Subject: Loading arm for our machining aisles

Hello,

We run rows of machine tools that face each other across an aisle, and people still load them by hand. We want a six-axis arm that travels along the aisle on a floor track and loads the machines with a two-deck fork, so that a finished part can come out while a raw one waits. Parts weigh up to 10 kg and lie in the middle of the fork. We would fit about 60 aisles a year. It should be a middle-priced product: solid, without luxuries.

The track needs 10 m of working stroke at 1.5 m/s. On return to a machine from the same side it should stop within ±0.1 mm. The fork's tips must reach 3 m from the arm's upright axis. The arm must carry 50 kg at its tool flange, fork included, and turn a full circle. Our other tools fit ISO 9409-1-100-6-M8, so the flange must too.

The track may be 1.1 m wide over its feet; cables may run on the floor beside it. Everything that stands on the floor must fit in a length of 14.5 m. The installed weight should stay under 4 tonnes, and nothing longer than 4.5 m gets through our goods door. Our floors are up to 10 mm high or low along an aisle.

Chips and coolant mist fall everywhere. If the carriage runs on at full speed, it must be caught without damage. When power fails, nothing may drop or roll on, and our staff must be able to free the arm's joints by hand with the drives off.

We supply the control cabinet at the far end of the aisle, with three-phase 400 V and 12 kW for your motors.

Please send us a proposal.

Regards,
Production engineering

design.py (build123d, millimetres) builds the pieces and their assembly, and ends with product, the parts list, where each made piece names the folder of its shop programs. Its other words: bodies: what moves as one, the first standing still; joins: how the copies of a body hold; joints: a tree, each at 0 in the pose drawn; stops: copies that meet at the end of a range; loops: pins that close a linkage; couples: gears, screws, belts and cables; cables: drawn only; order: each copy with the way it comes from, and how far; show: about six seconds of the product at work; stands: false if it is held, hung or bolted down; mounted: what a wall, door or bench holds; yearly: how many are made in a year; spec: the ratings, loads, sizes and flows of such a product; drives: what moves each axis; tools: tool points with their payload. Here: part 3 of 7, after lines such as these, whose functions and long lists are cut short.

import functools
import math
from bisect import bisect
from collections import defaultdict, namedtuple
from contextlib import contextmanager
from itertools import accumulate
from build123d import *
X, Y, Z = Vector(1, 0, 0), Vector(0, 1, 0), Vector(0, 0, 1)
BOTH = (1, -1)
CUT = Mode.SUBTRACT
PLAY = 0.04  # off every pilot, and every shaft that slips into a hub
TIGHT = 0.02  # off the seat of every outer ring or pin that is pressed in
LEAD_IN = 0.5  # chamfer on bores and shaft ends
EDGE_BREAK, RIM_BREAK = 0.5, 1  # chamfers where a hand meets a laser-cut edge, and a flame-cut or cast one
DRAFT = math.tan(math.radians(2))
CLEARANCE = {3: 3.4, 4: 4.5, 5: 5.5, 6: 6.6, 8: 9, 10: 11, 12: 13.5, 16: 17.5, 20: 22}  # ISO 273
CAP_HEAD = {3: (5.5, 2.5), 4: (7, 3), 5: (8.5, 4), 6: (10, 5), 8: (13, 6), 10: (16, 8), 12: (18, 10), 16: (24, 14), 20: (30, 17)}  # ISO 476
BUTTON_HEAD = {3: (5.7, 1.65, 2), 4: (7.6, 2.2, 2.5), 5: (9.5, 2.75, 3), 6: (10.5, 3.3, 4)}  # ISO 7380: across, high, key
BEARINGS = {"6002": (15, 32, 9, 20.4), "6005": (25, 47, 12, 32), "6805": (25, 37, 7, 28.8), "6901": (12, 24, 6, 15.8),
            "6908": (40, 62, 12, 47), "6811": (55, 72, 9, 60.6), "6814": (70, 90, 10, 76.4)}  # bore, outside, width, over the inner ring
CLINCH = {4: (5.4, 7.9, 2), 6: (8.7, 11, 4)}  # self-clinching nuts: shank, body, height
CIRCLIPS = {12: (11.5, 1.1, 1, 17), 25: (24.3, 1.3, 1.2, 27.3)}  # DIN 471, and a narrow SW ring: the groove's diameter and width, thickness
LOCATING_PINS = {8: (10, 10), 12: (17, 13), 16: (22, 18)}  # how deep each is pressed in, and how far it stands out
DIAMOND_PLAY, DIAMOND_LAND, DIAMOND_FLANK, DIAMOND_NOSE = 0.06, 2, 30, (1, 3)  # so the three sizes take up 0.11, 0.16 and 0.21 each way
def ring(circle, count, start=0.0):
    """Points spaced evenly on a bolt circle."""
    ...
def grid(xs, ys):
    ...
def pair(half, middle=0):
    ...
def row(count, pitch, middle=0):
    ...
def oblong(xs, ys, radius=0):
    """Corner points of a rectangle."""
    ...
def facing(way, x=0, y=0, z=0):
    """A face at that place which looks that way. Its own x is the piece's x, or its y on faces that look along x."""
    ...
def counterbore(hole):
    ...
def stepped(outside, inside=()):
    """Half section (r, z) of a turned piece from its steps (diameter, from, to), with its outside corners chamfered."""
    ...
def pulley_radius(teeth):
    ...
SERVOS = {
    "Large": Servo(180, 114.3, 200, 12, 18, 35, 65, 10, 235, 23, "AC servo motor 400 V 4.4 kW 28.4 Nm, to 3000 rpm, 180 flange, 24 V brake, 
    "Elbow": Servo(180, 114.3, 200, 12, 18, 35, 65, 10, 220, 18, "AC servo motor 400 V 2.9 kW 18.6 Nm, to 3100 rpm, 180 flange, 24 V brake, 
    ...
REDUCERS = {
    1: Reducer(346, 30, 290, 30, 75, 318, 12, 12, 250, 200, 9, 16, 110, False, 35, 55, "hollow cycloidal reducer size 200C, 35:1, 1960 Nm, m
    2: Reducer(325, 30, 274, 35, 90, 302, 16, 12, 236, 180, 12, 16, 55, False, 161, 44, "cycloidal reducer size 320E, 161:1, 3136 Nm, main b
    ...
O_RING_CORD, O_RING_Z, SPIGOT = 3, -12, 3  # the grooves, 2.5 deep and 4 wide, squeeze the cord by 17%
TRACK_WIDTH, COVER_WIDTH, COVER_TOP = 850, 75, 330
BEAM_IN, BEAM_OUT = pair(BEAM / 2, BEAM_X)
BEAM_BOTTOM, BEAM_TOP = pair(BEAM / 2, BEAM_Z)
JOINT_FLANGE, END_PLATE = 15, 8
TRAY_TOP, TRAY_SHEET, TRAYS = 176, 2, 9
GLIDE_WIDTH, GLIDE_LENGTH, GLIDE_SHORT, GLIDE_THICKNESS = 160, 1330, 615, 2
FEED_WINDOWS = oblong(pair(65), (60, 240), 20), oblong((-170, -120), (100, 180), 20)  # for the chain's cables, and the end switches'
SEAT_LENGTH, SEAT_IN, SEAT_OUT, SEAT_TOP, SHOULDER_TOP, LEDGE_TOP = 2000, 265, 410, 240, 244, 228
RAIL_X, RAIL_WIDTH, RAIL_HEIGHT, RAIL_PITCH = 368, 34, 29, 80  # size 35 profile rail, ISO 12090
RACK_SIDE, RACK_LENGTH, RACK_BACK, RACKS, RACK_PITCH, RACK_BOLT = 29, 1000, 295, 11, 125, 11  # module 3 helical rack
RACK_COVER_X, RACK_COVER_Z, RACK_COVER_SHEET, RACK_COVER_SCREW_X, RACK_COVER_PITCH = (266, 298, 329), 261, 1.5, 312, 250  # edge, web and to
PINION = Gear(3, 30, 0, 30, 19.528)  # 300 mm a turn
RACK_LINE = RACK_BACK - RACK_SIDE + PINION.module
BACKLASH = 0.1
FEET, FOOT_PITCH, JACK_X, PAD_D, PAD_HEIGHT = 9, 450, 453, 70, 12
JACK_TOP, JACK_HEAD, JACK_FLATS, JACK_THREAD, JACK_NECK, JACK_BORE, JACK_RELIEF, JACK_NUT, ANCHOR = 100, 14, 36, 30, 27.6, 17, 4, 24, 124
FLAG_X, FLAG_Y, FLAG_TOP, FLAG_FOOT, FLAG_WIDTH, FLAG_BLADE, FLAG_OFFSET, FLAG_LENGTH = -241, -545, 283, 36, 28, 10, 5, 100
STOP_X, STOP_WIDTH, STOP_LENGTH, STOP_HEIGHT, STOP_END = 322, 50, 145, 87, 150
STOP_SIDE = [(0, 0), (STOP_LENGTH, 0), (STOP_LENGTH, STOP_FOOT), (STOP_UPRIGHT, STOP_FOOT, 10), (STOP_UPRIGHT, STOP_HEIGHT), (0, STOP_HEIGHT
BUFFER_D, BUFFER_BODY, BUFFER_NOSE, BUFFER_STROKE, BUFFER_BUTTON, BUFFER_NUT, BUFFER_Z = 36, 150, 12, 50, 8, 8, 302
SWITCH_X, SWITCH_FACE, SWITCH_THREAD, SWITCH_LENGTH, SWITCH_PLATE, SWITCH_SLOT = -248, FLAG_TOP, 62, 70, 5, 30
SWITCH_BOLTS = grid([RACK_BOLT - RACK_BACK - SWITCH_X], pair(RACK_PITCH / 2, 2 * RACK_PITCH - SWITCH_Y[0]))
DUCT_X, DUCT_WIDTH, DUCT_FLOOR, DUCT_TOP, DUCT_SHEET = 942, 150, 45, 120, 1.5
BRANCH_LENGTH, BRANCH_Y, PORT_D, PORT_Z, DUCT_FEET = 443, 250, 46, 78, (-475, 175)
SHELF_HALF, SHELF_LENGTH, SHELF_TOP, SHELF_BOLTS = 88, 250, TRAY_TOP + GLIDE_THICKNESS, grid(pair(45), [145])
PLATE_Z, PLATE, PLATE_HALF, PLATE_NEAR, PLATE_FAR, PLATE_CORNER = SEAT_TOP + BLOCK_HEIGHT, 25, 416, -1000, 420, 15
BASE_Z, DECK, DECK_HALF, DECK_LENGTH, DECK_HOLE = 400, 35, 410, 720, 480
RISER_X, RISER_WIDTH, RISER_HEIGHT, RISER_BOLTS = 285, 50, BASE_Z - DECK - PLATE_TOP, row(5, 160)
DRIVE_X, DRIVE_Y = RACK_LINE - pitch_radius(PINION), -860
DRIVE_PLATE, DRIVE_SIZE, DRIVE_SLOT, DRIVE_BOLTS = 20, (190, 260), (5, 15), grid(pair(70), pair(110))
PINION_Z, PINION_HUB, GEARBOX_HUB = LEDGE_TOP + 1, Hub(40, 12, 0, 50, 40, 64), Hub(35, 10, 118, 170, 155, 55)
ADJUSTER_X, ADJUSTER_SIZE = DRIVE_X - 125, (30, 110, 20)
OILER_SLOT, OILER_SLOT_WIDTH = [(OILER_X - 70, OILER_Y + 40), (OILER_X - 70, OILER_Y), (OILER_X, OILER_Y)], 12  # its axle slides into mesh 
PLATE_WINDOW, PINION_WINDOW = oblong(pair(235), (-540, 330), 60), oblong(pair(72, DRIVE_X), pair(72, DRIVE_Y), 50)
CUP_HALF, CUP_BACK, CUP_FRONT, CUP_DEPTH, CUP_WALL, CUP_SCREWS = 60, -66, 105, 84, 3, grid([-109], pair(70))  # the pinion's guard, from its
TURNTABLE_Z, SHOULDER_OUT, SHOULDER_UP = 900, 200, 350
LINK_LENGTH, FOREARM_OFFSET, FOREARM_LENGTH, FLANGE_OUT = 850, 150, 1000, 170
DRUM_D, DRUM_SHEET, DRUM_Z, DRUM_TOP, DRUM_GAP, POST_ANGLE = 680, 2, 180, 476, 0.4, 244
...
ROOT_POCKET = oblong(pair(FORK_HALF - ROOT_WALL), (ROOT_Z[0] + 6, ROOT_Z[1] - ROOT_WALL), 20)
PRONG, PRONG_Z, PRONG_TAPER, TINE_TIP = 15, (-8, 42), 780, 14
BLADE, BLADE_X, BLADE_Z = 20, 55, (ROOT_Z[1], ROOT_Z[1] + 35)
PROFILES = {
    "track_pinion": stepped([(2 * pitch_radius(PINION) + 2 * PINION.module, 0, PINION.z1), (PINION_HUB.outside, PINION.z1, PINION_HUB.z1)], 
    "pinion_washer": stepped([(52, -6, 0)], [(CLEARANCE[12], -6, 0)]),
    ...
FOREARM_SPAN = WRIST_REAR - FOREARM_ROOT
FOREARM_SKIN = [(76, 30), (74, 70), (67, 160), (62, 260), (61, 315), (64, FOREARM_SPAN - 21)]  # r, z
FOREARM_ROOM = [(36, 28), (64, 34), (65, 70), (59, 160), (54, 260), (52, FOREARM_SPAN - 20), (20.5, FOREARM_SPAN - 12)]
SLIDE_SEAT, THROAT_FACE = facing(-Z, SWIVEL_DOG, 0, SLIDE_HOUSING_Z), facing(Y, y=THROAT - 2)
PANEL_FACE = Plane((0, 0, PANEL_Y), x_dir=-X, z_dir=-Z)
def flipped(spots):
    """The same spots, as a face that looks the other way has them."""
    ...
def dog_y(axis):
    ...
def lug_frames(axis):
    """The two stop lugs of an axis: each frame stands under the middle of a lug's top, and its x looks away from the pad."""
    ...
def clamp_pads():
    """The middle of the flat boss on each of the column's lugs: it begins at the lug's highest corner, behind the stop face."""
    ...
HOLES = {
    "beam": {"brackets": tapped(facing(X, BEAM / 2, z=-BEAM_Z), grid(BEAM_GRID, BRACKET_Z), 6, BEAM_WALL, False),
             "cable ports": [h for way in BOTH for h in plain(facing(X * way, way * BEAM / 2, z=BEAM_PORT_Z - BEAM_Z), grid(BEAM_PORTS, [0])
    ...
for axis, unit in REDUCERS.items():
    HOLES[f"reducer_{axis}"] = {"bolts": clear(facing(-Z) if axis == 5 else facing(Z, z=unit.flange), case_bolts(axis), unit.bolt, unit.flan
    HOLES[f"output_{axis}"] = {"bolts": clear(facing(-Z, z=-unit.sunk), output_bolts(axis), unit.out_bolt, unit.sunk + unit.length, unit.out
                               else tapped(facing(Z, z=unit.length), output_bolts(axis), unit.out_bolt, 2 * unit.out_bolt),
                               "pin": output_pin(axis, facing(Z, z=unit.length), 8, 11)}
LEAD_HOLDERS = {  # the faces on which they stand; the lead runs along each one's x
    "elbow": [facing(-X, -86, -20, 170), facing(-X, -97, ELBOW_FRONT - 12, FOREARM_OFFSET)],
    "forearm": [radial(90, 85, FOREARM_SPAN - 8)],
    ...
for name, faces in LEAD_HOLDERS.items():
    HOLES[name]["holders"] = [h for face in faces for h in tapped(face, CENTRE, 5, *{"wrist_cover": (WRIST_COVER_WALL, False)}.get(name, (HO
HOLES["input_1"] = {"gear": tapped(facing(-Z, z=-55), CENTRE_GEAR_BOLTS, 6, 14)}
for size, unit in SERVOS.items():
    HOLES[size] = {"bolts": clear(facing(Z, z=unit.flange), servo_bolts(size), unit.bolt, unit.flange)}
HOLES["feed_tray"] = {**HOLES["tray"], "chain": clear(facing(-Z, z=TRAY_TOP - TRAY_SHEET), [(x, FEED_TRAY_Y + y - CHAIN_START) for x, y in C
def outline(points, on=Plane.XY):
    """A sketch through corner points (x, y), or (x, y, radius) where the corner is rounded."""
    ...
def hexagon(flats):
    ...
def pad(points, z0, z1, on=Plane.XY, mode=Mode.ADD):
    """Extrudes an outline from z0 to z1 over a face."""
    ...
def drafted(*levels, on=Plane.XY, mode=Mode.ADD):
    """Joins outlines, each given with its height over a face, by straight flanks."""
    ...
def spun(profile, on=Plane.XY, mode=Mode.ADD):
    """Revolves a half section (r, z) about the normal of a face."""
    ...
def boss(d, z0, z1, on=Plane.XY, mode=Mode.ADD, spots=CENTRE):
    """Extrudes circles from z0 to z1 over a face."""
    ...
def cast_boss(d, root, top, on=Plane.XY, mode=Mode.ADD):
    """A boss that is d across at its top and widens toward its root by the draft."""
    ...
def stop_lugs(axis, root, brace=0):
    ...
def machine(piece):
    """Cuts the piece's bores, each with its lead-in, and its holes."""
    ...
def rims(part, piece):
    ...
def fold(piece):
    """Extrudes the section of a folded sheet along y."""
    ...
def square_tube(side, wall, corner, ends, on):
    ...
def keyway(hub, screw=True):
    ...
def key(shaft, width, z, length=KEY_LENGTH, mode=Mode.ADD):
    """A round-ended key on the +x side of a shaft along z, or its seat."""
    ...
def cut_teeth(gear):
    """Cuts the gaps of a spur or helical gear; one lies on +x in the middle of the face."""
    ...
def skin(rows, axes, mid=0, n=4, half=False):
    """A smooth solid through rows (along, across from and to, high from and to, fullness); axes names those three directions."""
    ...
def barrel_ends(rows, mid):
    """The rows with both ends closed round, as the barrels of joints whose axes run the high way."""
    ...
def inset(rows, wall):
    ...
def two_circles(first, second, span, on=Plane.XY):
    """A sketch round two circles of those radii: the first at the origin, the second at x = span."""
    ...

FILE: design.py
def make_joint_flange():
    """Closes both beams of a module, and is dowelled and bolted to the next; the tray passes over its middle."""
    with BuildPart() as piece:
        pad([(-BEAM_OUT, BEAM_BOTTOM - 8), (BEAM_OUT, BEAM_BOTTOM - 8), (BEAM_OUT, BEAM_TOP), (BEAM_IN, BEAM_TOP), (BEAM_IN, 145, 8),
             (-BEAM_IN, 145, 8), (-BEAM_IN, BEAM_TOP), (-BEAM_OUT, BEAM_TOP)], 0, JOINT_FLANGE)
        machine("joint_flange")
    return piece.part


def make_end_plate():
    with BuildPart() as piece:
        pad(oblong(pair(TRACK_WIDTH / 2), (BEAM_BOTTOM - 8, COVER_TOP), 6), 0, END_PLATE)
        pad(oblong(pair(SHELF_HALF), (SHELF_TOP, COVER_TOP + 10), 6), 0, END_PLATE, mode=CUT)  # the chain's bend passes
        chamfer(rims(piece.part, "end_plate"), EDGE_BREAK)
        machine("end_plate")
    return piece.part


def make_rail_seat():
    """A ledge for the rack, and a face with a datum shoulder for the rail: all four of a module are cut in line, once it is welded."""
    shoulder = RAIL_X + RAIL_WIDTH / 2
    with BuildPart() as piece:
        pad([(SEAT_IN, BEAM_TOP), (SEAT_OUT, BEAM_TOP), (SEAT_OUT, SHOULDER_TOP), (shoulder, SHOULDER_TOP), (shoulder, SEAT_TOP), (RACK_BACK, SEAT_TOP),
             (RACK_BACK, LEDGE_TOP), (SEAT_IN, LEDGE_TOP)], *pair(SEAT_LENGTH / 2), Plane.XZ)  # as long as one setting of the gantry reaches
        machine("rail_seat")
    return piece.part


def make_rack():
    """Its back is at x = 0, and a gap lies at each end, so that lengths butt."""
    m, lean = PINION.module, math.radians(PINION.helix)
    pitch, flank, shift = math.pi * m / math.cos(lean), math.tan(math.radians(20)) / math.cos(lean), RACK_SIDE * math.tan(lean)
    side = [(RACK_LINE - RACK_BACK + depth, pitch / 4 + BACKLASH / 2 - depth * flank) for depth in (-1.1 * m, 1.25 * m)]
    gap = Solid.extrude(outline(side + flipped(side)[::-1], facing(Z, y=-shift / 2)).face(), Vector(0, shift, RACK_SIDE))
    with BuildPart() as piece:
        pad(oblong((-RACK_SIDE, 0), pair(RACK_LENGTH / 2 - 0.1)), 0, RACK_SIDE)
        with GridLocations(0, pitch, 1, round(RACK_LENGTH / pitch) + 1):
            add(gap, mode=CUT)
        machine("rack")
    return piece.part


def make_rack_cover():
    """Keeps chips off the teeth; the pinion runs under its edge."""
    with BuildPart() as piece:
        fold("rack_cover")
        machine("rack_cover")
    return piece.part


def make_foot():
    """A levelling foot whose two folded sides are its gussets."""
    with BuildPart() as piece:
        fold("foot")
        pad([(-18, 141), (34, 100), (34, 141)], -60, 60, Plane.YZ, CUT)
        machine("foot")
    return piece.part


def make_jack_screw():
    """Hollow, M30 x 1.5: the anchor passes through it."""
    neck, r = JACK_TOP - JACK_HEAD, JACK_THREAD / 2
    with BuildPart() as piece:
        spun([(0, PAD_HEIGHT), (r - 1, PAD_HEIGHT), (r, PAD_HEIGHT + 1), (r, neck - JACK_RELIEF), (JACK_NECK / 2, neck - JACK_RELIEF), (JACK_NECK / 2, neck), (0, neck)])
        pad(hexagon(JACK_FLATS), neck, JACK_TOP)
        boss(JACK_BORE, 0, JACK_TOP, mode=CUT)
    return piece.part


def make_floor_pad():
    with BuildPart() as piece:
        boss(PAD_D, 0, PAD_HEIGHT)
        boss(16.4, 0, PAD_HEIGHT, mode=CUT)
    return piece.part


def make_guide_cover():
    with BuildPart() as piece:
        fold("guide_cover")
        machine("guide_cover")
    return piece.part


def make_cover_bracket():
    with BuildPart() as piece:
        fold("cover_bracket")
        machine("cover_bracket")
    return piece.part


def make_tray():
    with BuildPart() as piece:
        fold("tray")
        machine("tray")
    return piece.part


def make_feed_tray():
    """The middle panel: the cables rise through it into the chain's fixed end."""
    with BuildPart() as piece:
        fold("tray")
        for window in FEED_WINDOWS:
            pad(window, TRAY_TOP - TRAY_SHEET, TRAY_TOP, mode=CUT)
        machine("feed_tray")
    return piece.part


def make_glide_rail():
    """Beyond the chain's fixed end it carries the upper run."""
    with BuildPart() as piece:
        fold("glide_rail")
    return piece.part


def make_short_glide_rail():
    """It begins at the chain's fixed end, and roofs the cables that rise there."""
    with BuildPart() as piece:
        fold("short_glide_rail")
    return piece.part


def make_glide_strip():
    with BuildPart() as piece:
        pad(oblong(pair(GLIDE_WIDTH / 2), pair(GLIDE_LENGTH / 2)), 0, GLIDE_THICKNESS)
    return piece.part


def make_short_glide_strip():
    with BuildPart() as piece:
        pad(oblong(pair(GLIDE_WIDTH / 2), (-GLIDE_LENGTH / 2, GLIDE_SHORT - GLIDE_LENGTH / 2)), 0, GLIDE_THICKNESS)
    return piece.part


def make_station_flag():
    """The sensor on the carriage finds its blade at each machine."""
    with BuildPart() as piece:
        pad(oblong(pair(FLAG_WIDTH / 2), pair(FLAG_LENGTH / 2)), 0, FLAG_FOOT)
        pad(oblong(pair(FLAG_BLADE / 2, -FLAG_OFFSET), pair(FLAG_LENGTH / 2)), FLAG_FOOT, FLAG_TOP - TRAY_TOP)
        machine("station_flag")
    return piece.part


def make_end_stop():
    with BuildPart() as piece:
        pad(STOP_SIDE, *pair(STOP_WIDTH / 2), Plane.YZ)
        machine("end_stop")
    return piece.part


def make_chain_shelf():
    """Carries the chain's bend, which rolls past the bed at the near end of the stroke."""
    with BuildPart() as piece:
        fold("chain_shelf")
        machine("chain_shelf")
    return piece.part


def make_switch_plate():
    """Holds an end switch on the left seat's free ledge; its slots set where the switch trips."""
    (x, first), (_, last) = SWITCH_BOLTS
    with BuildPart() as piece:
        pad(oblong((x - 10, 16), (first - SWITCH_SLOT, last + SWITCH_SLOT), 5), 0, SWITCH_PLATE)
        with BuildSketch():
            with Locations(*SWITCH_BOLTS):
                SlotCenterToCenter(SWITCH_SLOT, CLEARANCE[8])
        extrude(amount=SWITCH_PLATE, mode=CUT)
        machine("switch_plate")
    return piece.part


# ================================================================ cable duct
def make_duct():
    with BuildPart() as piece:
        fold("duct")
        machine("duct")
        machine("duct_ends")
    return piece.part


def make_duct_tee():
    """A length of duct with a port to a branch in each wall."""
    with BuildPart() as piece:
        fold("duct")
        pad(oblong(pair(66, BRANCH_Y), pair(PORT_D / 2, PORT_Z), 8), *pair(DUCT_WIDTH), Plane.YZ, CUT)
        machine("duct")
        machine("duct_ends")
        machine("duct_tee")
    return piece.part


def make_duct_coupler():
    """Lines two lengths up, covers their cut ends, and carries the earth across."""
    with BuildPart() as piece:
        fold("duct_coupler")
        machine("duct_coupler")
    return piece.part


def make_duct_lid():
    with BuildPart() as piece:
        fold("duct_lid")
        machine("duct_lid")
    return piece.part


def make_branch():
    with BuildPart() as piece:
        fold("branch")
        pad(oblong(pair(4, -BRANCH_LENGTH / 2), (104, DUCT_TOP)), *pair(DUCT_WIDTH), Plane.YZ, CUT)  # the duct's lid laps into this notch
        machine("duct")
    return piece.part


def make_branch_lid():
    with BuildPart() as piece:
        fold("branch_lid")
        machine("duct_lid")
    return piece.part


def make_duct_foot():
    with BuildPart() as piece:
        fold("duct_foot")
        machine("duct_foot")
    return piece.part


def make_port_blank():
    """Shuts a port of a tee that has no branch."""
    with BuildPart() as piece:
        pad(oblong(pair(75), pair(PORT_D / 2 + 3), 3), 0, DUCT_SHEET)
    return piece.part


# ================================================================ carriage
def make_carriage_plate():
    """Reaches under both covers to the guide blocks."""
    with BuildPart() as piece:
        pad(oblong(pair(PLATE_HALF), (PLATE_NEAR, PLATE_FAR), PLATE_CORNER), 0, PLATE)
        pad(PLATE_WINDOW, 0, PLATE, mode=CUT)
        pad(PINION_WINDOW, 0, PLATE, mode=CUT)
        with BuildSketch():
            for a, b in zip(OILER_SLOT, OILER_SLOT[1:]):
                SlotCenterPoint((Vector(a) + Vector(b)) / 2, b, OILER_SLOT_WIDTH)
        extrude(amount=PLATE, mode=CUT)
        machine("carriage_plate")
    return piece.part


def make_riser():
    with BuildPart() as piece:
        pad(oblong(pair(RISER_WIDTH / 2), pair(DECK_LENGTH / 2)), 0, RISER_HEIGHT)
        machine("riser")
    return piece.part


def make_deck():
    with BuildPart() as piece:
        pad(oblong(pair(DECK_HALF), pair(DECK_LENGTH / 2), 30), 0, DECK)
        boss(DECK_HOLE, 0, DECK, mode=CUT)
        chamfer(rims(piece.part, "deck"), RIM_BREAK)
        machine("deck")
    return piece.part


def make_drive_plate():
    """Carries the gearbox, and slides on its slots to set the tooth play."""
    with BuildPart() as piece:
        pad(oblong(pair(DRIVE_SIZE[0] / 2), pair(DRIVE_SIZE[1] / 2), 10), 0, DRIVE_PLATE)
        with BuildSketch():
            with Locations(*DRIVE_BOLTS):
                SlotCenterToCenter(*DRIVE_SLOT)
        extrude(amount=DRIVE_PLATE, mode=CUT)
        machine("drive_plate")
    return piece.part


def make_adjuster():
    """One screw through it pushes the drive plate, and one pulls."""
    with BuildPart() as piece:
        pad(oblong(pair(ADJUSTER_SIZE[0] / 2), pair(ADJUSTER_SIZE[1] / 2)), 0, ADJUSTER_SIZE[2])
        machine("adjuster")
    return piece.part


def make_track_pinion():
    with BuildPart() as piece:
        spun(PROFILES["track_pinion"])
        cut_teeth(PINION)
        keyway(PINION_HUB, screw=False)
    return piece.part


def make_pinion_washer():
    with BuildPart() as piece:
        spun(PROFILES["pinion_washer"])
    return piece.part


def make_pinion_guard():
    """Keeps fingers out of the mesh; it is open toward the rack, and the drive is lowered into it."""
    outside, inside = ([(CUP_FRONT, e - CUP_HALF), (CUP_FRONT, CUP_HALF - e), *((CUP_BACK + e, way * (CUP_HALF - e), 55 - e) for way in BOTH)] for e in (0, CUP_WALL))
    x, y = CUP_SCREWS[1]
    with BuildPart() as piece:
        pad(outside, -CUP_DEPTH, 0)
        pad(oblong((x - 8, -20), pair(y + 8), 8), -5, 0)
        boss(12, -15, 0, spots=CUP_SCREWS)
        pad(inside, CUP_WALL - CUP_DEPTH, 0, mode=CUT)
        pad(oblong((BEAM_IN - 3 - DRIVE_X, CUP_FRONT), pair(CUP_HALF)), -CUP_DEPTH, RACK_COVER_Z + RACK_COVER_SHEET + 3 - PLATE_Z, mode=CUT)
        machine("pinion_guard")
    return piece.part


def make_pump_stand():
    with BuildPart() as piece:
        fold("pump_stand")
        machine("pump_stand")
    return piece.part


def make_chain_tower():
    with BuildPart() as piece:
        fold("chain_tower")
        machine("chain_tower")
    return piece.part


# ================================================================ base and axis 1
def base_outside(stock=0):
    """A skirt with four gusseted feet, a cone that carries the reducer's pedestal, the dog that stops axis 1, and the post by which it is zeroed."""
    r, flare = DRUM_D / 2 - DRUM_SHEET, 2 * stock / BASE_FOOT
    with BuildPart() as piece:
        spun([(0, -stock), (r + 6 + 4 * stock / DRUM_Z, -stock), (r + 2, DRUM_Z), (r - 0.1, DRUM_Z), (r - 0.7, 210), (*BASE_NECK, 20),
              (140 - stock / 3, BASE_HEIGHT + stock), (0, BASE_HEIGHT + stock)])
        for way, y in grid(BOTH, pair(BASE_FOOT_Y)):
            drafted((oblong((way * 200, way * (BASE_REACH + flare)), pair(62 + flare, y), 10), -stock), (oblong((way * 200, way * (BASE_REACH - 2)), pair(60, y), 10), BASE_FOOT))
            for rib in pair(48, y):
                drafted(*[(oblong((way * 200, way * x), pair(half, rib)), z) for x, half, z in ((BASE_REACH - 6, 10, BASE_FOOT - 1), (BASE_REACH - 8, 9.4, 70), (335, 7, DRUM_Z - 4))])
        drafted((oblong((r - 38, r - 1), pair(17), 4), 205), (oblong(pair(9, POST_R), pair(12), 4), POST_TOP), on=Plane.XY.rotated((0, 0, POST_ANGLE)))
        drafted(*[(oblong(pair(thick, -SWIVEL_DOG), pair(wide), 4), z) for thick, wide, z in SWIVEL_DOG_LEVELS])
    return piece.part


def base_room():
    r = DRUM_D / 2 - DRUM_SHEET
    with BuildPart() as piece:
        spun([(0, -50), (r - 7, -50), (r - 5, -3), *[(*corner, 12) for corner in BASE_CONE], (0, BASE_WEB)])
        drafted(*[(oblong(pair(half), (-300 - half, -300)), z) for half, z in ((82, -50), (84, -3), (78, 120))])  # way in for the harness
    return piece.part


def make_base():
    with BuildPart() as piece:
        add(base_outside())
        add(base_room(), mode=CUT)
        machine("base")
    return piece.part


def make_drum():
    """One half of the rolled guard round the pedestal and the reducer of axis 1."""
    with BuildPart() as piece:
        with BuildSketch(Plane.XZ.rotated((0, 0, DRUM_GAP / 2))):
            Polygon(*oblong((DRUM_D / 2 - DRUM_SHEET, DRUM_D / 2), (DRUM_Z, DRUM_TOP)), align=None)
        revolve(axis=Axis.Z, revolution_arc=180 - DRUM_GAP)
        machine("drum")
    return piece.part


def make_rear_drum():
    """The half that carries the connector panel; the base's post shows in its slot."""
    with BuildPart() as piece:
        add(make_drum())
        pad(oblong((0, DRUM_D), pair(POST_SLOT / 2)), POST_SLOT_Z, DRUM_TOP, Plane.XY.rotated((0, 0, POST_ANGLE - 180)), CUT)
    return piece.part


def make_connector_panel():
    """Its y runs upward; below the drum its sides stand clear of the base's skirt."""
    with BuildPart() as piece:
        fold("connector_panel")
        pad(oblong(pair(PANEL_HALF), (0, DRUM_Z + 2)), -288, -270, mode=CUT)
        pad(PLUG_WINDOW, -2, 0, PANEL_FACE, CUT)
        machine("connector_panel")
    return piece.part


def make_plug_plate():
    """It is fitted with its plugs and wired in the open, and then screwed over the panel's window."""
    with BuildPart() as piece:
        pad(PLUG_PLATE, 0, 2)
        for x, y in HEAVY_PLUGS:
            pad(oblong(pair(18, x), pair(56, y), 2), 0, 2, mode=CUT)
        machine("plug_plate")
    return piece.part


def make_panel_roof():
    with BuildPart() as piece:
        pad(oblong(pair(PANEL_HALF), (PANEL_Y, PANEL_END)), 0, 2)
        boss(DRUM_D + 0.2, 0, 2, mode=CUT)
    return piece.part


def make_cable_sleeve():
    """Keeps the harness off the centre gear, and runs in the turntable's seal."""
    with BuildPart() as piece:
        spun(PROFILES["cable_sleeve"])
    return piece.part


def turntable_casting(stock=0):
    """A ribbed disc over the gear chamber of axis 1; a piece apart from the column."""
    bottom = -TABLE_DEPTH - stock
    with BuildPart() as piece:
        spun([(0, stock), (DRUM_D / 2, stock), (DRUM_D / 2 - 0.6, -TABLE), (181, -TABLE, 10), (178, bottom), (0, bottom)])
        spun([(0, -TABLE + 1), (90, -TABLE + 1), (86, -36), (56, -60), (52, -90), (0, -90)], facing(Z, y=SWIVEL_Y))
        for angle in TABLE_RIBS:
            drafted((oblong((170, TABLE_RIB_END), pair(8)), -TABLE + 1), (oblong((170, 184), pair(5)), -100), on=Plane.XY.rotated((0, 0, angle)))
        drafted(*[(oblong(pair(SLIDE_HOUSING[0] / 2 + e, SWIVEL_DOG), pair(SLIDE_HOUSING[1] / 2 + e)), SLIDE_HOUSING_Z + 4 * (e - 2)) for e in (3.25, 2 - stock / 4)])
        spun([(0, -TABLE_DEPTH - 5), (139.5, -TABLE_DEPTH - 5), (136, -22, 6), (0, -22)], mode=CUT)
    return piece.part

def make_turntable():
    with BuildPart() as piece:
        add(turntable_casting())
        chamfer(rims(piece.part, "turntable"), RIM_BREAK)
        machine("turntable")
    return piece.part


def make_stop_housing():
    """It hangs under the turntable, which closes its pocket."""
    with BuildPart() as piece:
        pad(oblong(pair(SLIDE_HOUSING[0] / 2), pair(SLIDE_HOUSING[1] / 2)), -SLIDE_HOUSING[2], 0)
        pad(SLIDE_POCKET, -SLIDE[2] - SLIDE_PLAY, 0, mode=CUT)
        pad(SLIDE_SLOT, -SLIDE_HOUSING[2], 0, mode=CUT)
        machine("stop_housing")
    return piece.part


def make_trailing_stop():
    """It gives way by its own and the dog's width, so that axis 1 keeps its full circle."""
    with BuildPart() as piece:
        pad(oblong(pair(SLIDE[0] / 2), pair(SLIDE[1] / 2)), 0, SLIDE[2])
        pad(oblong(pair(SLIDE_FINGER[0] / 2), pair(SLIDE_FINGER[1] / 2), 4), -SLIDE_FINGER[2], 0)
    return piece.part


def make_centre_gear():
    with BuildPart() as piece:
        spun(PROFILES["centre_gear"])
        cut_teeth(CENTRE_GEAR)
        machine("centre_gear")
    return piece.part


def make_swivel_pinion():
    """Keyed on the motor's shaft above, and carried by a bearing below its teeth."""
    with BuildPart() as piece:
        spun(PROFILES["swivel_pinion"])
        cut_teeth(SWIVEL_PINION)
        keyway(SWIVEL_HUB)
    return piece.part


def make_motor_stool():
    """Grease goes in through its side, and a key reaches the pinion's set screw there."""
    with BuildPart() as piece:
        spun(PROFILES["motor_stool"])
        machine("motor_stool")
    return piece.part


# ================================================================ column and axis 2
def column_scoop(wall=0):
    """Cuts the flat side along which the link arm swings; the haunch of the arch stays behind it."""
    levels = [([(600, -50), (600, 700), (y - wall, 700), (y - wall, z + wall, 30 - wall), (-500, z + wall), (-500, -50)], x)
              for x, y, z in ((COLUMN_FLAT - wall, -250, 150), (240, -262, 190))]
    drafted(*levels, on=Plane.YZ, mode=CUT)


def column_outside(stock=0):
    shoulder, horn = facing(X, 0, SHOULDER_OUT, SHOULDER_UP), facing(X, 0, HORN_Y, HORN_Z)
    with BuildPart() as piece:
        add(skin(COLUMN_ROWS, "zyx", COLUMN_MID, 3.2))
        column_scoop()
        spun([(0, -160), (HORN_D / 2 - 12, -160, 50), (HORN_D / 2, COLUMN_MID), (HORN_D / 2 - 5.5, HORN_END + stock), (0, HORN_END + stock)], horn)
        cast_boss(SHOULDER_BOSS, COLUMN_FLAT - 5, COLUMN_SEAT + stock, shoulder)
        spun([(0, 10), (48, 10), (50, 5), (132, 5, 4), (134, 50), (0, 50)], shoulder, CUT)
        stop_lugs(2, COLUMN_FLAT - 5, LUG_BRACE)
        for y, z in clamp_pads():
            drafted(*[(oblong(pair(CLAMP_PAD[0] / 2 + e, y), pair(CLAMP_PAD[1] / 2 + e, z), 3), x) for x in (COLUMN_FLAT - 5, LUG_TOP) for e in [(LUG_TOP - x) * DRAFT]], on=Plane.YZ)
        spun([(0, COLUMN_MOTOR - stock), (MOTOR_BOSS / 2 - stock * 2 / 3, COLUMN_MOTOR - stock), (122, COLUMN_MOTOR + 3), (140, COLUMN_MOTOR + 3, 8), (152, -280), (0, -280)], shoulder, CUT)
    return piece.part


def column_room():
    """The hollow, with the arch, the horn's bore, the window into the motor's bay and the opening in the foot."""
    shoulder, (x0, x1), (z0, z1) = facing(X, 0, SHOULDER_OUT, SHOULDER_UP), ARCH_X, ARCH_Z
    with BuildPart() as piece:
        add(skin(COLUMN_ROOM, "zyx", COLUMN_MID, 3.2))
        column_scoop(COLUMN_WALL)
        spun([(0, 50), (168, 50), (168, 4), (154, -14), (166, -280), (0, -280)], shoulder, CUT)
        for frame in lug_frames(2):
            cast_boss(140, COLUMN_FLAT, COLUMN_FLAT - 26, facing(X, *frame.from_local_coords((LUG_BRACE / 2, 0))), CUT)  # thicker wall under each stop lug
        spun([(0, -135), (HORN_BORE / 2 - 6, -135, 38), (HORN_BORE / 2 + 4, COLUMN_MID), (HORN_BORE / 2 - 2, HORN_END + 45), (0, HORN_END + 45)], facing(X, 0, HORN_Y, HORN_Z))
        pad([(x0, z0 + 3, 16), (COLUMN_MID, z0), (x1, z0 + 3, 16), (x1, z1 - 3, 85), (COLUMN_MID, z1), (x0, z1 - 3, 85)], 235, 400, Plane.XZ)
        drafted(*[([(-247 + e, -45 + e), (60 - e, -45 + e), (60 - e, 80 - e, 30), (-65 - e, 150 - e, 30), (-65 - e, SIDE_OPENING_TOP - e, 20), (-247 + e, SIDE_OPENING_TOP - e, 20)], x)
                  for x, e in ((COLUMN_MID, 0), (75, 2))], on=Plane.YZ)
        pad(oblong(*BAY_WINDOW, 15), -BAY_WINDOW_Y[1], -BAY_WINDOW_Y[0], Plane.XZ)
        add(skin([(z, -252, 222, -190, 18) for z in (-44, 50)], "zyx", COLUMN_MID, 2.2))
    return piece.part


def make_column():
    with BuildPart() as piece:
        add(column_outside())
        add(column_room(), mode=CUT)
        machine("column")
    return piece.part


def make_horn_cap():
    """Turns the conduit out of the horn, downward."""
    with BuildPart() as piece:
        spun([(HORN_BORE / 2, 0), (66, 0), (66, 52, 30), (0, 52), (0, 48), (HORN_BORE / 2, 48, 24)])
        pad(oblong(pair(22), (-80, -20), 10), 5, 60, mode=CUT)
        for hole in HOLES["horn_cap"]["screws"]:
            pad(oblong((0, 20), pair(counterbore(hole) / 2)), HORN_CAP_NOTCH - hole.at.Z, 0, Plane(hole.at, x_dir=(hole.at.X, hole.at.Y, 0), z_dir=Z), CUT)
        machine("horn_cap")
    return piece.part


def make_brake_box():
    (x, y, z), wall = BOX_SIZE, BOX_WALL
    with BuildPart() as piece:
        pad(oblong(pair(x / 2), pair(y / 2), 8), 0, z)
        pad(oblong(pair(x / 2 - wall), pair(y / 2 - wall), 5), wall, z, mode=CUT)
        boss(12, wall, z, spots=BOX_LID_SCREWS)
        boss(7, wall, BOARD_Z, spots=BOARD_SCREWS)
        machine("brake_box")
    return piece.part


def make_brake_box_lid():
    with BuildPart() as piece:
        pad(oblong(pair(BOX_SIZE[0] / 2), pair(BOX_SIZE[1] / 2), 8), 0, 3)
        machine("brake_box_lid")
    return piece.part


def make_brake_board():
    with BuildPart() as piece:
        pad(oblong(pair(BOARD_SIZE[0] / 2), pair(BOARD_SIZE[1] / 2)), 0, BOARD)
        machine("brake_board")
    return piece.part


def make_outrigger():
    with BuildPart() as piece:
        square_tube(OUTRIGGER_TUBE, OUTRIGGER_WALL, 2 * OUTRIGGER_WALL, OUTRIGGER_X, Plane.YZ)
        machine("outrigger")
    return piece.part


def make_outrigger_foot():
    with BuildPart() as piece:
        pad(oblong(pair(OUTRIGGER_FOOT[0] / 2), pair(OUTRIGGER_FOOT[1] / 2)), 0, OUTRIGGER_FOOT[2])
        machine("outrigger_foot")
    return piece.part


# ================================================================ link arm
def link_outside(stock=0):
    with BuildPart() as piece:
        add(skin(barrel_ends(LINK_ROWS, LINK_MID), "yzx", LINK_MID))
        for y, d, well in LINK_HUBS.values():
            cast_boss(d, LINK_MID - 30, LINK_IN - stock, facing(X, y=y))
            cast_boss(d, LINK_MID + 30, LINK_OUT + stock, facing(X, y=y))
        for y in GUIDE_Y:
            cast_boss(116, LINK_OUT - 15, LINK_OUT + stock, facing(X, y=y))
        for axis in DOGS:
            drafted(*[(oblong(pair(DOG_SIZE[0] / 2 + rise * DRAFT, dog_y(axis)), pair(DOG_SIZE[1] / 2 + rise * DRAFT), 3), DOG_END + rise) for rise in (0, 52)], on=Plane.YZ)
    return piece.part


def link_room():
    """The hollow between the hubs; the hose guides cover its two core holes."""
    (_, _, near, x0, x1), *rows, (_, _, far, _, _) = inset(LINK_ROWS, LINK_WALL)
    shares = ((0.45, 0.975), (0.72, 0.91), (0.9, 0.75), (0.98, 0.45))  # of its height and its width
    plans = []
    with BuildPart() as piece:
        for x, share in sorted([(LINK_MID, 1), *((LINK_MID + (x - LINK_MID) * high, wide) for x in (x0, x1) for high, wide in shares)]):
            side = [(-y, z) for y, z in ring(2 * near * share, 12)[:4]] + [(y, z * share) for y, _, z, _, _ in rows[1:-1]]
            side += [(LINK_LENGTH + y, z) for y, z in ring(2 * far * share, 12)[3::-1]]
            plans.append(Wire([Edge.make_spline([(x, y, z) for y, z in side + flipped(side)[-2:0:-1]], periodic=True, parameters=list(range(2 * len(side) - 1)))]))
        add(Solid.make_loft(plans, ruled=True))
        for y, d, well in LINK_HUBS.values():
            spun([(0, LINK_IN), (well / 2 + 10, LINK_IN), (well / 2 + 14, LINK_OUT - 36), (d / 2 - 3, LINK_OUT - 24), (d / 2 - 3, LINK_OUT), (0, LINK_OUT)], facing(X, y=y), CUT)
        for axis in DOGS:
            pad(oblong(pair(DOG_BACKING[0] / 2, dog_y(axis)), pair(DOG_BACKING[1] / 2), 40), LINK_IN, LINK_IN + DOG_BACKING[2], Plane.YZ, CUT)
        for y in GUIDE_Y:
            cast_boss(CORE_HOLE, LINK_OUT - 25, LINK_OUT + 45, facing(X, y=y))
    return piece.part


def link_well(axis):
    """The well in which the bolts of a reducer's output stand."""
    y, _, well = LINK_HUBS[axis]
    with BuildPart() as piece:
        spun([(0, LINK_WEB), (well / 2, LINK_WEB, 4), (well / 2 + 5, LINK_OUT + 2), (well / 2 + 2, LINK_OUT + 60), (0, LINK_OUT + 60)], facing(X, y=y))
    return piece.part


def make_link_arm():
    with BuildPart() as piece:
        add(link_outside())
        chamfer(rims(piece.part, "link_arm"), RIM_BREAK)
        add([link_room(), link_well(2), link_well(3)], mode=CUT)
        machine("link_arm")
    return piece.part


def make_shoulder_cap():
    with BuildPart() as piece:
        boss(LINK_HUBS[2][1] - 2, 0, 3)
        machine("shoulder_cap")
    return piece.part


def make_elbow_cap():
    with BuildPart() as piece:
        boss(LINK_HUBS[3][1] - 2, 0, 3)
        machine("elbow_cap")
    return piece.part


def make_hose_guide():
    """A bell-mouthed ring through which the conduit slides."""
    height, bore = GUIDE_X - LINK_OUT, CONDUIT_D / 2 + 3
    with BuildPart() as piece:
        boss(114, 0, 8)
        pad(oblong(pair(14), pair(32), 6), 8, 30)
        spun([(0, -45), (54, -45, 4), (54, -34), (34, -12, 10), (34, 12, 10), (54, 34), (54, 45, 4), (0, 45)], facing(X, z=height))
        spun([(0, -46), (48, -46), (bore, -12, 20), (bore, 12, 20), (48, 46), (0, 46)], facing(X, z=height), CUT)
        for way in BOTH:
            boss(GUARD_D + 0.3, GUARD_SEAT, 46, facing(X * way, z=height), CUT)
        machine("hose_guide")
    return piece.part


def make_hose_guard():
    """A tube that lies shut in between the sockets of the two guides."""
    with BuildPart() as piece:
        spun(oblong((GUARD_D / 2 - GUARD_WALL, GUARD_D / 2), pair(GUARD_LENGTH / 2)))
    return piece.part


def make_hose_bracket():
    bend = HOSE_AT[1] - 35
    with BuildPart() as piece:
        fold("hose_bracket")
        pad([(LINK_LENGTH, 90), (bend, 90, 15), (bend, 140), (LINK_LENGTH, 140)], 90, 320, Plane.YZ, CUT)
        pad([(LINK_LENGTH + 95, -91), (HOSE_AT[1] + 36, -91), (HOSE_AT[1] + 36, 85), (LINK_LENGTH + 95, 20, 30)], 290, 320, Plane.YZ, CUT)
        machine("hose_bracket")
    return piece.part


# ================================================================ elbow, axes 3 and 4
def elbow_outside(stock=0):
    with BuildPart() as piece:
        add(skin(ELBOW_ROWS, "yzx"))
        spun([(0, ELBOW_MOTOR - stock), (MOTOR_BOSS / 2, ELBOW_MOTOR - stock), (123, -100, 60), (146, -30, 60), (148, 0), (145, ELBOW_SEAT + stock), (0, ELBOW_SEAT + stock)], Plane.YZ)
        spun([(0, 32), (48, 32), (50, 27), (110, 27, 4), (112.5, 92), (0, 92)], Plane.YZ, CUT)
        drafted((oblong((-222, -148), pair(36, FOREARM_OFFSET), 12), -76), (oblong((-220, -150), pair(34, FOREARM_OFFSET), 12), MAST_X - stock), on=Plane.YZ)
        drafted(*[(oblong((CHIN_Y[0], CHIN_Y[1] - e), (CHIN_Z[0] + e, CHIN_Z[1]), 25), x) for x, e in ((CHIN_X[0], 1.5), (0, 0), (CHIN_X[1], 3))], on=Plane.YZ)
        stop_lugs(3, 70)
        cast_boss(18, -8, 0, LEAD_HOLDERS["elbow"][0])
    return piece.part


def elbow_room():
    """The gear case behind the bulkhead and the hollow before it, with the cored ways of the shafts."""
    rows = inset(ELBOW_ROWS, ELBOW_WALL + 1)[1:-1]
    case = [(0, 163), (40, 160, 25), (60, 95, 30), (61, 50, 30), (70, 25, 30)]
    case += [(x, -z, *r) for x, z, *r in case[::-1]]
    on = facing(Y, z=FOREARM_OFFSET)
    with BuildPart() as piece:
        add(skin(rows, "yzx"))
        spun([(0, ELBOW_MOTOR + 22), (112, ELBOW_MOTOR + 22), (114, -98), (137, -28), (137, 14), (0, 14)], Plane.YZ)
        pad(oblong((CHIN_Y[0], CHIN_Y[1] - 2 * ELBOW_WALL), (CHIN_Z[0] + ELBOW_WALL + 3, CHIN_Z[1]), 16), CHIN_X[0] + ELBOW_WALL, CHIN_X[1] - 2 * ELBOW_WALL, Plane.YZ)
        spun([(0, 6), (46, 6), (52, 14), (126, 14), (127, 45), (141, 52), (141, 100), (0, 100)], Plane.YZ, CUT)
        cast_boss(100, 100, 63, lug_frames(3)[0], CUT)  # thicker wall under the other stop lug
        cast_boss(104, -110, ELBOW_MOTOR - 45, Plane.YZ)
        boss(REDUCERS[4].pilot - 8, 215, ELBOW_FRONT + 50, on)
        boss(50, BULKHEAD[0] - 1, BULKHEAD[1] + 1, on)
        pad(case + [(-x, z, *r) for x, z, *r in case[-2:0:-1]], ELBOW_REAR - 50, BULKHEAD[0], on)
    return piece.part


def make_elbow():
    with BuildPart() as piece:
        add(elbow_outside())
        chamfer(rims(piece.part, "elbow"), RIM_BREAK)
        add(elbow_room(), mode=CUT)
        machine("elbow")
    return piece.part


def make_motor_plate():
    """Closes the elbow's gear case, and carries the three wrist motors in a row."""
    with BuildPart() as piece:
        pad(oblong(pair(MOTOR_PLATE_SIZE[0] / 2), pair(MOTOR_PLATE_SIZE[1] / 2), MOTOR_PLATE_SIZE[2]), 0, MOTOR_PLATE)
        machine("motor_plate")
    return piece.part


def make_motor_spacer():
    """Sets the middle motor back by the length of its coupling; a key reaches the coupling through its side."""
    unit = SERVOS["Wrist"]
    with BuildPart() as piece:
        pad(oblong(pair(unit.side / 2), pair(unit.side / 2), 8), 0, MOTOR_SPACER)
        boss(unit.pilot - PLAY, -SPIGOT, 0)
        machine("motor_spacer")
    return piece.part


def make_roll_pulley():
    """It also holds the rear bearing of the pitch shaft."""
    with BuildPart() as piece:
        spun(PROFILES["roll_pulley"])
        machine("roll_pulley")
        boss(2 * pulley_radius(ROLL_PULLEY), 0, ROLL_PULLEY_HUB.z1, mode=Mode.INTERSECT)
        keyway(ROLL_PULLEY_HUB)
    return piece.part


def clip_grooves(name):
    """Diameter, from and to of a shaft's circlip grooves."""
    d, width, thickness, _ = CIRCLIPS[SHAFTS[name][0]]
    return [(d, *pair(width / 2, z + thickness / 2)) for z in SHAFT_CLIPS[name]]


def nested_shaft(name):
    d, bore, z0, z1, width, keys = SHAFTS[name]
    spun(stepped([(d, z0, z1)]))
    if name in SHAFT_BODIES:
        boss(*SHAFT_BODIES[name])
        boss(bore, z0, z1, mode=CUT)
    for groove, *ends in clip_grooves(name) if name in SHAFT_CLIPS else ():
        spun(oblong((groove / 2, d), ends), mode=CUT)
    for z in keys:
        key(d, width, z, mode=CUT)


def make_roll_shaft():
    with BuildPart() as piece:
        nested_shaft("roll")
    return piece.part


def make_pitch_shaft():
    z0, z1 = SHAFTS["pitch"][2:4]
    with BuildPart() as piece:
        nested_shaft("pitch")
        for z, way in ((z0, Z), (z1, -Z)):
            spun([(0, 0), (NEEDLE_SEAT / 2 + LEAD_IN, 0), (NEEDLE_SEAT / 2, LEAD_IN), (NEEDLE_SEAT / 2, NEEDLE_WIDTH), (0, NEEDLE_WIDTH)], facing(way, z=z), CUT)
        machine("pitch_shaft")
    return piece.part


def make_twist_shaft():
    with BuildPart() as piece:
        nested_shaft("twist")
    return piece.part


def make_mast():
    """The back plate of the hood; x runs along the forearm."""
    edge = [(y, z0) for y, z0, _, _ in HOOD_LOWER[::-1]] + [(HOOD_SPLIT, 80), (-555, 80, 8)]
    with BuildPart() as piece:
        pad(edge + [(y, 2 * FOREARM_OFFSET - z, *r) for y, z, *r in edge[::-1]], 0, MAST)
        pad(MAST_WINDOW, 0, MAST, mode=CUT)
        machine("mast")
    return piece.part


def make_conduit_anchor():
    """One leg carries the conduit's clamp, and the other shuts the slot in the hood's floor."""
    with BuildPart() as piece:
        fold("conduit_anchor")
        machine("conduit_anchor")
    return piece.part


def make_lower_hood():
    back = MAST_X - MAST
    rows = [(*r, back) for r in HOOD_LOWER]
    room = inset(rows, HOOD_WALL)
    room = skin([(HOOD_SPLIT - 1, *room[0][1:]), *room[1:-1], (room[-1][0] - HOOD_WALL, *room[-1][1:])], "yzx", back + 1, 3, half=True)
    room -= boss(16, back - 160, back + 2, Plane.YZ, spots=HOOD_SCREWS)
    with BuildPart() as piece:
        add(skin(rows, "yzx", back, 3, half=True))
        add(room, mode=CUT)
        machine("lower_hood")
    return piece.part


def make_upper_hood():
    back, room = MAST_X - MAST, inset(HOOD_UPPER, HOOD_WALL)
    room = skin([(HOOD_TOP + 10, *room[0][1:]), room[1], (HOOD_SPLIT + 1, *room[2][1:])], "yzx", back, 3)
    room -= boss(16, back - 160, back, Plane.YZ, spots=HOOD_TOP_SCREWS)
    room -= pad(oblong((MAST_X + 0.5, 40), (HOOD_SPLIT - HOOD_WALL, HOOD_SPLIT + 2)), 0, 300)
    with BuildPart() as piece:
        add(skin(HOOD_UPPER, "yzx", back, 3))
        add(room, mode=CUT)
        pad(oblong(pair(60, -115), pair(58, FOREARM_OFFSET), 25), -11, 0, facing(-Y, y=HOOD_TOP), CUT)  # hand hole under the lid
        pad(oblong((MAST_X - 1, MAST_X + ANCHOR_REACH + 1), pair(5, HOOD_SPLIT)), *pair(ANCHOR_HALF + 1, FOREARM_OFFSET), mode=CUT)  # it passes over the conduit's anchor
        machine("upper_hood")
    return piece.part


def make_hood_lid():
    (y0, *top), (y1, *rim) = inset(HOOD_LID, HOOD_WALL)
    room = skin([(y0 + HOOD_WALL, *top), (y1 + 1, *rim)], "yzx", -115) - boss(15, -y1 - 2, -y0, Plane.XZ, spots=LID_SCREWS)
    with BuildPart() as piece:
        add(skin(HOOD_LID, "yzx", -115))
        add(room, mode=CUT)
        machine("hood_lid")
    return piece.part


# ================================================================ forearm and wrist, axes 5 and 6
def forearm_profile():
    """Half section of the forearm, from the face of the reducer of axis 4."""
    end, pilot, spigot, c = FOREARM_SPAN, REDUCERS[4].out / 2, (WRIST_PILOT - PLAY) / 2, LEAD_IN
    bore = (BEARINGS["6005"][1] - TIGHT) / 2
    root = [(36, 0), (pilot, 0), (pilot, -3 + c), (pilot + c, -3), (78 - c, -3), (78, -3 + c), (78, 28)]
    nose = [(FOREARM_SKIN[-1][0], end - 16), (85, end - 16), (85, end - c), (85 - c, end), (spigot, end), (spigot, end + 6 - c), (spigot - c, end + 6), (bore + c, end + 6), (bore, end + 6 - c),
            (bore, end - 6), (20.5, end - 6)]
    return root, nose


def waisted(points):
    """Revolves the forearm's skin, closed by corner points from its nose round to its root."""
    with BuildSketch(Plane.XZ) as sketch:
        with BuildLine():
            Polyline(FOREARM_SKIN[-1], *points, FOREARM_SKIN[0])
            Spline(*FOREARM_SKIN)
        make_face()
    return revolve(sketch.sketch, Axis.Z)


def make_forearm():
    root, nose = forearm_profile()
    with BuildPart() as piece:
        waisted([*nose, *FOREARM_ROOM[::-1], *root])
        machine("forearm")
    return piece.part


def wrist_outside(stock=0):
    """A fork with flat cheeks; the hand swings in its throat."""
    side = [(CHEEK_OUT + stock, -100), (CHEEK_OUT + 2 * stock, 0), (CHEEK_OUT + stock, 100)]
    with BuildPart() as piece:
        add(skin(WRIST_ROWS, "yxz"))
        cast_boss(*WRIST_MASTER_BOSS, WRIST_MASTER)
        pad(side + [(-x, z) for x, z in side[::-1]], -100, 400, Plane.XZ, Mode.INTERSECT)
        drafted(*[(oblong(pair(CHEEK_IN + e), (THROAT - e, 150), 12), z) for z, e in ((-100, 2.5), (0, 0), (100, 2.5))], mode=CUT)
    return piece.part


def wrist_room():
    """The chamber of the two mitre pairs."""
    with BuildPart() as piece:
        add(skin([(WRIST_REAR + 18, -58, 58, -58, 58, 2), (-300, -76, 76, -64, 64, 3), (-270, -88, 88, -69, 69, 4), (THROAT - 14, -88, 88, -69, 69, 4)], "yxz"))
        pad(oblong(pair(CHEEK_IN), (-400, 0)), -100, 100, mode=Mode.INTERSECT)
        boss(WRIST_PILOT - 8, WRIST_REAR - 50, WRIST_REAR + 20, facing(Y))
        for way, y in ((-1, PITCH_SHAFT_Y), (1, TWIST_SHAFT_Y)):
            boss(CARTRIDGE_D - 8, 40, CHEEK_OUT + 45, facing(X * way, y=y))
            boss(CARTRIDGE_D + 3, 40, CHEEK_IN, facing(X * way, y=y))
    return piece.part


def make_wrist_housing():
    with BuildPart() as piece:
        add(wrist_outside())
        add(wrist_room(), mode=CUT)
        boss(THROAT_SPOT, 0, 3, THROAT_FACE, CUT)
        machine("wrist_housing")
    return piece.part


def wrist_cover_outside(stock=0):
    (big, small), height = WRIST_COVER_R, WRIST_COVER_HEIGHT
    with BuildPart() as piece:
        loft([two_circles(big - z * DRAFT, small - z * DRAFT, PITCH_SHAFT_Y, Plane.XY.offset(z)) for z in (-stock, height)], ruled=True)
        fillet(piece.edges().group_by(Axis.Z)[-1], 14)
    return piece.part


def wrist_cover_room():
    (big, small), height, wall = WRIST_COVER_R, WRIST_COVER_HEIGHT, WRIST_COVER_WALL
    with BuildPart() as piece:
        loft([two_circles(big - e, small - e, PITCH_SHAFT_Y, Plane.XY.offset(z)) for z, e in ((-25, wall + 2), (-3, wall), (height - wall, wall + 1.5))], ruled=True)
        fillet(piece.edges().group_by(Axis.Z)[-1], 9)
        for x, y in WRIST_COVER_BOLTS:
            spun([(0, -26), (10, -26), (9, -3), (10.5, height), (0, height)], facing(Z, x, y), CUT)
    return piece.part


def make_wrist_cover():
    with BuildPart() as piece:
        add(wrist_cover_outside())
        add(wrist_cover_room(), mode=CUT)
        machine("wrist_cover")
    return piece.part


def make_cartridge():
    """Holds a cross shaft on two bearings; the one on axis 5 is also the hand's trunnion."""
    with BuildPart() as piece:
        spun(PROFILES["cartridge"])
        machine("cartridge")
    return piece.part


def make_cross_shaft():
    with BuildPart() as piece:
        spun(PROFILES["cross_shaft"])
        for z in CROSS_SHAFT_KEYS:
            key(15, 5, z, mode=CUT)
    return piece.part


def make_gear_spacer():
    """Faced to the length that sets the mesh of the pitch shaft's mitre gear."""
    with BuildPart() as piece:
        spun(PROFILES["gear_spacer"])
    return piece.part


def make_bearing_plate():
    """Holds the pitch shaft's fixed bearing in the forearm's nose."""
    bore, outside, thickness = BEARING_PLATE
    with BuildPart() as piece:
        boss(outside, 0, thickness)
        boss(bore, 0, thickness, mode=CUT)
        machine("bearing_plate")
    return piece.part


def make_bearing_cap():
    """Holds the twist shaft's fixed bearing, and shuts the chamber."""
    with BuildPart() as piece:
        spun(PROFILES["bearing_cap"])
        machine("bearing_cap")
    return piece.part


def make_tensioner_arm():
    """Swung about its screw, it presses an idler on the belt's back."""
    with BuildPart() as piece:
        pad(oblong((-TENSIONER_BAR / 2, TENSIONER_ARM + TENSIONER_BAR / 2), pair(TENSIONER_BAR / 2)), 0, TENSIONER_BAR)
        machine("tensioner_arm")
    return piece.part


def hand_outside():
    with BuildPart() as piece:
        boss(108, HAND_LEFT, HAND_RIGHT, Plane.YZ)
        spun([(0, 0), (47, 0), (48, 60, 20), (69, 88, 8), (69, HAND_SEAT), (0, HAND_SEAT)], facing(Y))
    return piece.part


def hand_room():
    with BuildPart() as piece:
        boss(80, HAND_LEFT + 3 + HAND_WEB, HAND_RIGHT + 40, Plane.YZ)
        spun([(0, 0), (32.5, 0), (32.5, 15), (38, 22), (38, 62), (50, 84), (50, HAND_SEAT + 40), (0, HAND_SEAT + 40)], facing(Y))
    return piece.part


def make_hand():
    with BuildPart() as piece:
        add(hand_outside())
        add(hand_room(), mode=CUT)
        machine("hand")
    return piece.part


def make_tool_flange():
    with BuildPart() as piece:
        spun(PROFILES["tool_flange"])
        machine("tool_flange")
    return piece.part


# ================================================================ fork
def make_fork_root():
    with BuildPart() as piece:
        pad(oblong(pair(FORK_HALF), ROOT_Z, ROOT_CORNER), -ROOT_LENGTH, 0, Plane.XZ)
        pad(ROOT_POCKET, -ROOT_LENGTH, -ROOT_WALL, Plane.XZ, CUT)
        boss(TOOL_PILOT - PLAY, 0, ROOT_SPIGOT, Plane.XZ)
        machine("fork_root")
    return piece.part


def tine(low, high, thickness):
    """It stands on edge, and its underside rises to the tip."""
    pad([(10, low, 3), (PRONG_TAPER, low), (FORK_LENGTH, high - TINE_TIP, 3), (FORK_LENGTH, high, 3), (10, high, 3)], 0, thickness)


def make_prong():
    """One of the two tines of the lower deck."""
    with BuildPart() as piece:
        tine(*PRONG_Z, PRONG)
        machine("prong")
    return piece.part


def make_blade():
    """One of the two tines of the upper deck."""
    with BuildPart() as piece:
        tine(*BLADE_Z, BLADE)
        machine("blade")
    return piece.part


# ================================================================ bought: fasteners, bearings, seals
def make_cap_screw(d, length):
    head, socket = CAP_HEAD[d]
    with BuildPart() as piece:
        spun([(0, -length), (d / 2 - 0.5, -length), (d / 2, 0.5 - length), (d / 2, 0), (head / 2, 0), (head / 2, d), (0, d)])
        pad(hexagon(socket), 0.45 * d, d, mode=CUT)
    return piece.part


def make_button_screw(d, length):
    head, height, socket = BUTTON_HEAD[d]
    with BuildPart() as piece:
        spun([(0, -length), (d / 2, -length), (d / 2, 0), (head / 2, 0), (head / 2, 0.3 * height), (0.42 * d, height), (0, height)])
        pad(hexagon(socket), 0.4 * height, height, mode=CUT)
    return piece.part


def make_tapping_screw(d, length):
    with BuildPart() as piece:
        spun([(0, -length), (0.1 * d, -length), (d / 2, 0.8 * d - length), (d / 2, 0), (0.95 * d, 0), (0.95 * d, 0.5 * d), (0.6 * d, 0.83 * d), (0, 0.83 * d)])
    return piece.part


def make_set_screw(d, length):
    with BuildPart() as piece:
        spun(stepped([(d, -length, 0)]))
        pad(hexagon(d / 2), -0.4 * length, 0, mode=CUT)
    return piece.part


def make_nut(d, flats, height):
    with BuildPart() as piece:
        pad(hexagon(flats), 0, height)
        boss(d, 0, height, mode=CUT)
    return piece.part


def make_clinch_nut(d):
    shank, body, height = CLINCH[d]
    with BuildPart() as piece:
        spun([(d / 2, -0.9), (shank / 2, -0.9), (shank / 2, 0), (body / 2, 0), (body / 2, height), (d / 2, height)])
    return piece.part


def make_ribbed_plug(d, length, bore=0):
    """A rubber plug or cable sleeve, whose ribs are larger than its hole."""
    ribs = [(d / 2 + e, z + dz) for z in row(3, length / 4, -length / 2) for e, dz in ((-0.05, -1), (0.3, 0.5), (-0.05, 0.8))]
    with BuildPart() as piece:
        spun([(bore / 2, -length), (d / 2 - 0.4, -length), *ribs, (d / 2 - 0.05, 0), (bore / 2, 0)])
    return piece.part

def make_ring(bore, outside, height):
    """A washer, a bush, a roller, a needle bearing, or a ring of a ball bearing."""
    with BuildPart() as piece:
        spun(oblong((bore / 2, outside / 2), (0, height)))
    return piece.part


def make_bearing_ring(size, outer):
    bore, outside, width, middle = BEARINGS[size]
    return make_ring(middle + 0.2, outside, width) if outer else make_ring(bore, middle, width)


def make_pin(d, z0, z1):
    with BuildPart() as piece:
        spun(stepped([(d, z0, z1)]))
    return piece.part


def make_diamond_pin(d):
    """Its head is relieved toward x, where the round dowel stands, and bears on two lands across that line."""
    (shank, head), (taper, nose), r = LOCATING_PINS[d], DIAMOND_NOSE, (d - DIAMOND_PLAY) / 2
    flanks = [(DIAMOND_LAND / 2 + (r - abs(y)) * math.tan(math.radians(DIAMOND_FLANK)), y) for y in (r, 0, -r)]
    with BuildPart() as piece:
        spun([(0, -shank), (d / 2 - LEAD_IN, -shank), (d / 2, LEAD_IN - shank), (d / 2, -LEAD_IN), (r, -LEAD_IN), (r, head - nose), (r - taper, head), (0, head)])
        for way in BOTH:
            pad([(way * x, y) for x, y in [*flanks, (d, -r), (d, r)]], -LEAD_IN, head, mode=CUT)
    return piece.part


def make_key(width):
    with BuildPart() as piece:
        key(0, width, 0)
    return piece.part


def make_oil_seal(shaft, outside, height):
    r0, r1 = shaft / 2, outside / 2
    with BuildPart() as piece:
        spun([(r0 + 1.5, 0), (r1, 0), (r1, height), (r1 - 2, height), (r1 - 2, 2), (r0 + 3, 2), (r0 + 2.5, height - 1), (r0, height - 1), (r0, height - 3)])
    return piece.part


def make_o_ring(bore):
    with BuildPart() as piece:
        Torus((bore + O_RING_CORD) / 2, O_RING_CORD / 2)
    return piece.part


def make_buffer():
    """The body of a hydraulic shock absorber, threaded all along."""
    with BuildPart() as piece:
        spun(stepped([(BUFFER_D, BUFFER_NOSE - BUFFER_BODY, BUFFER_NOSE)]))
        boss(12.04, -BUFFER_STROKE, BUFFER_NOSE, mode=CUT)
    return piece.part
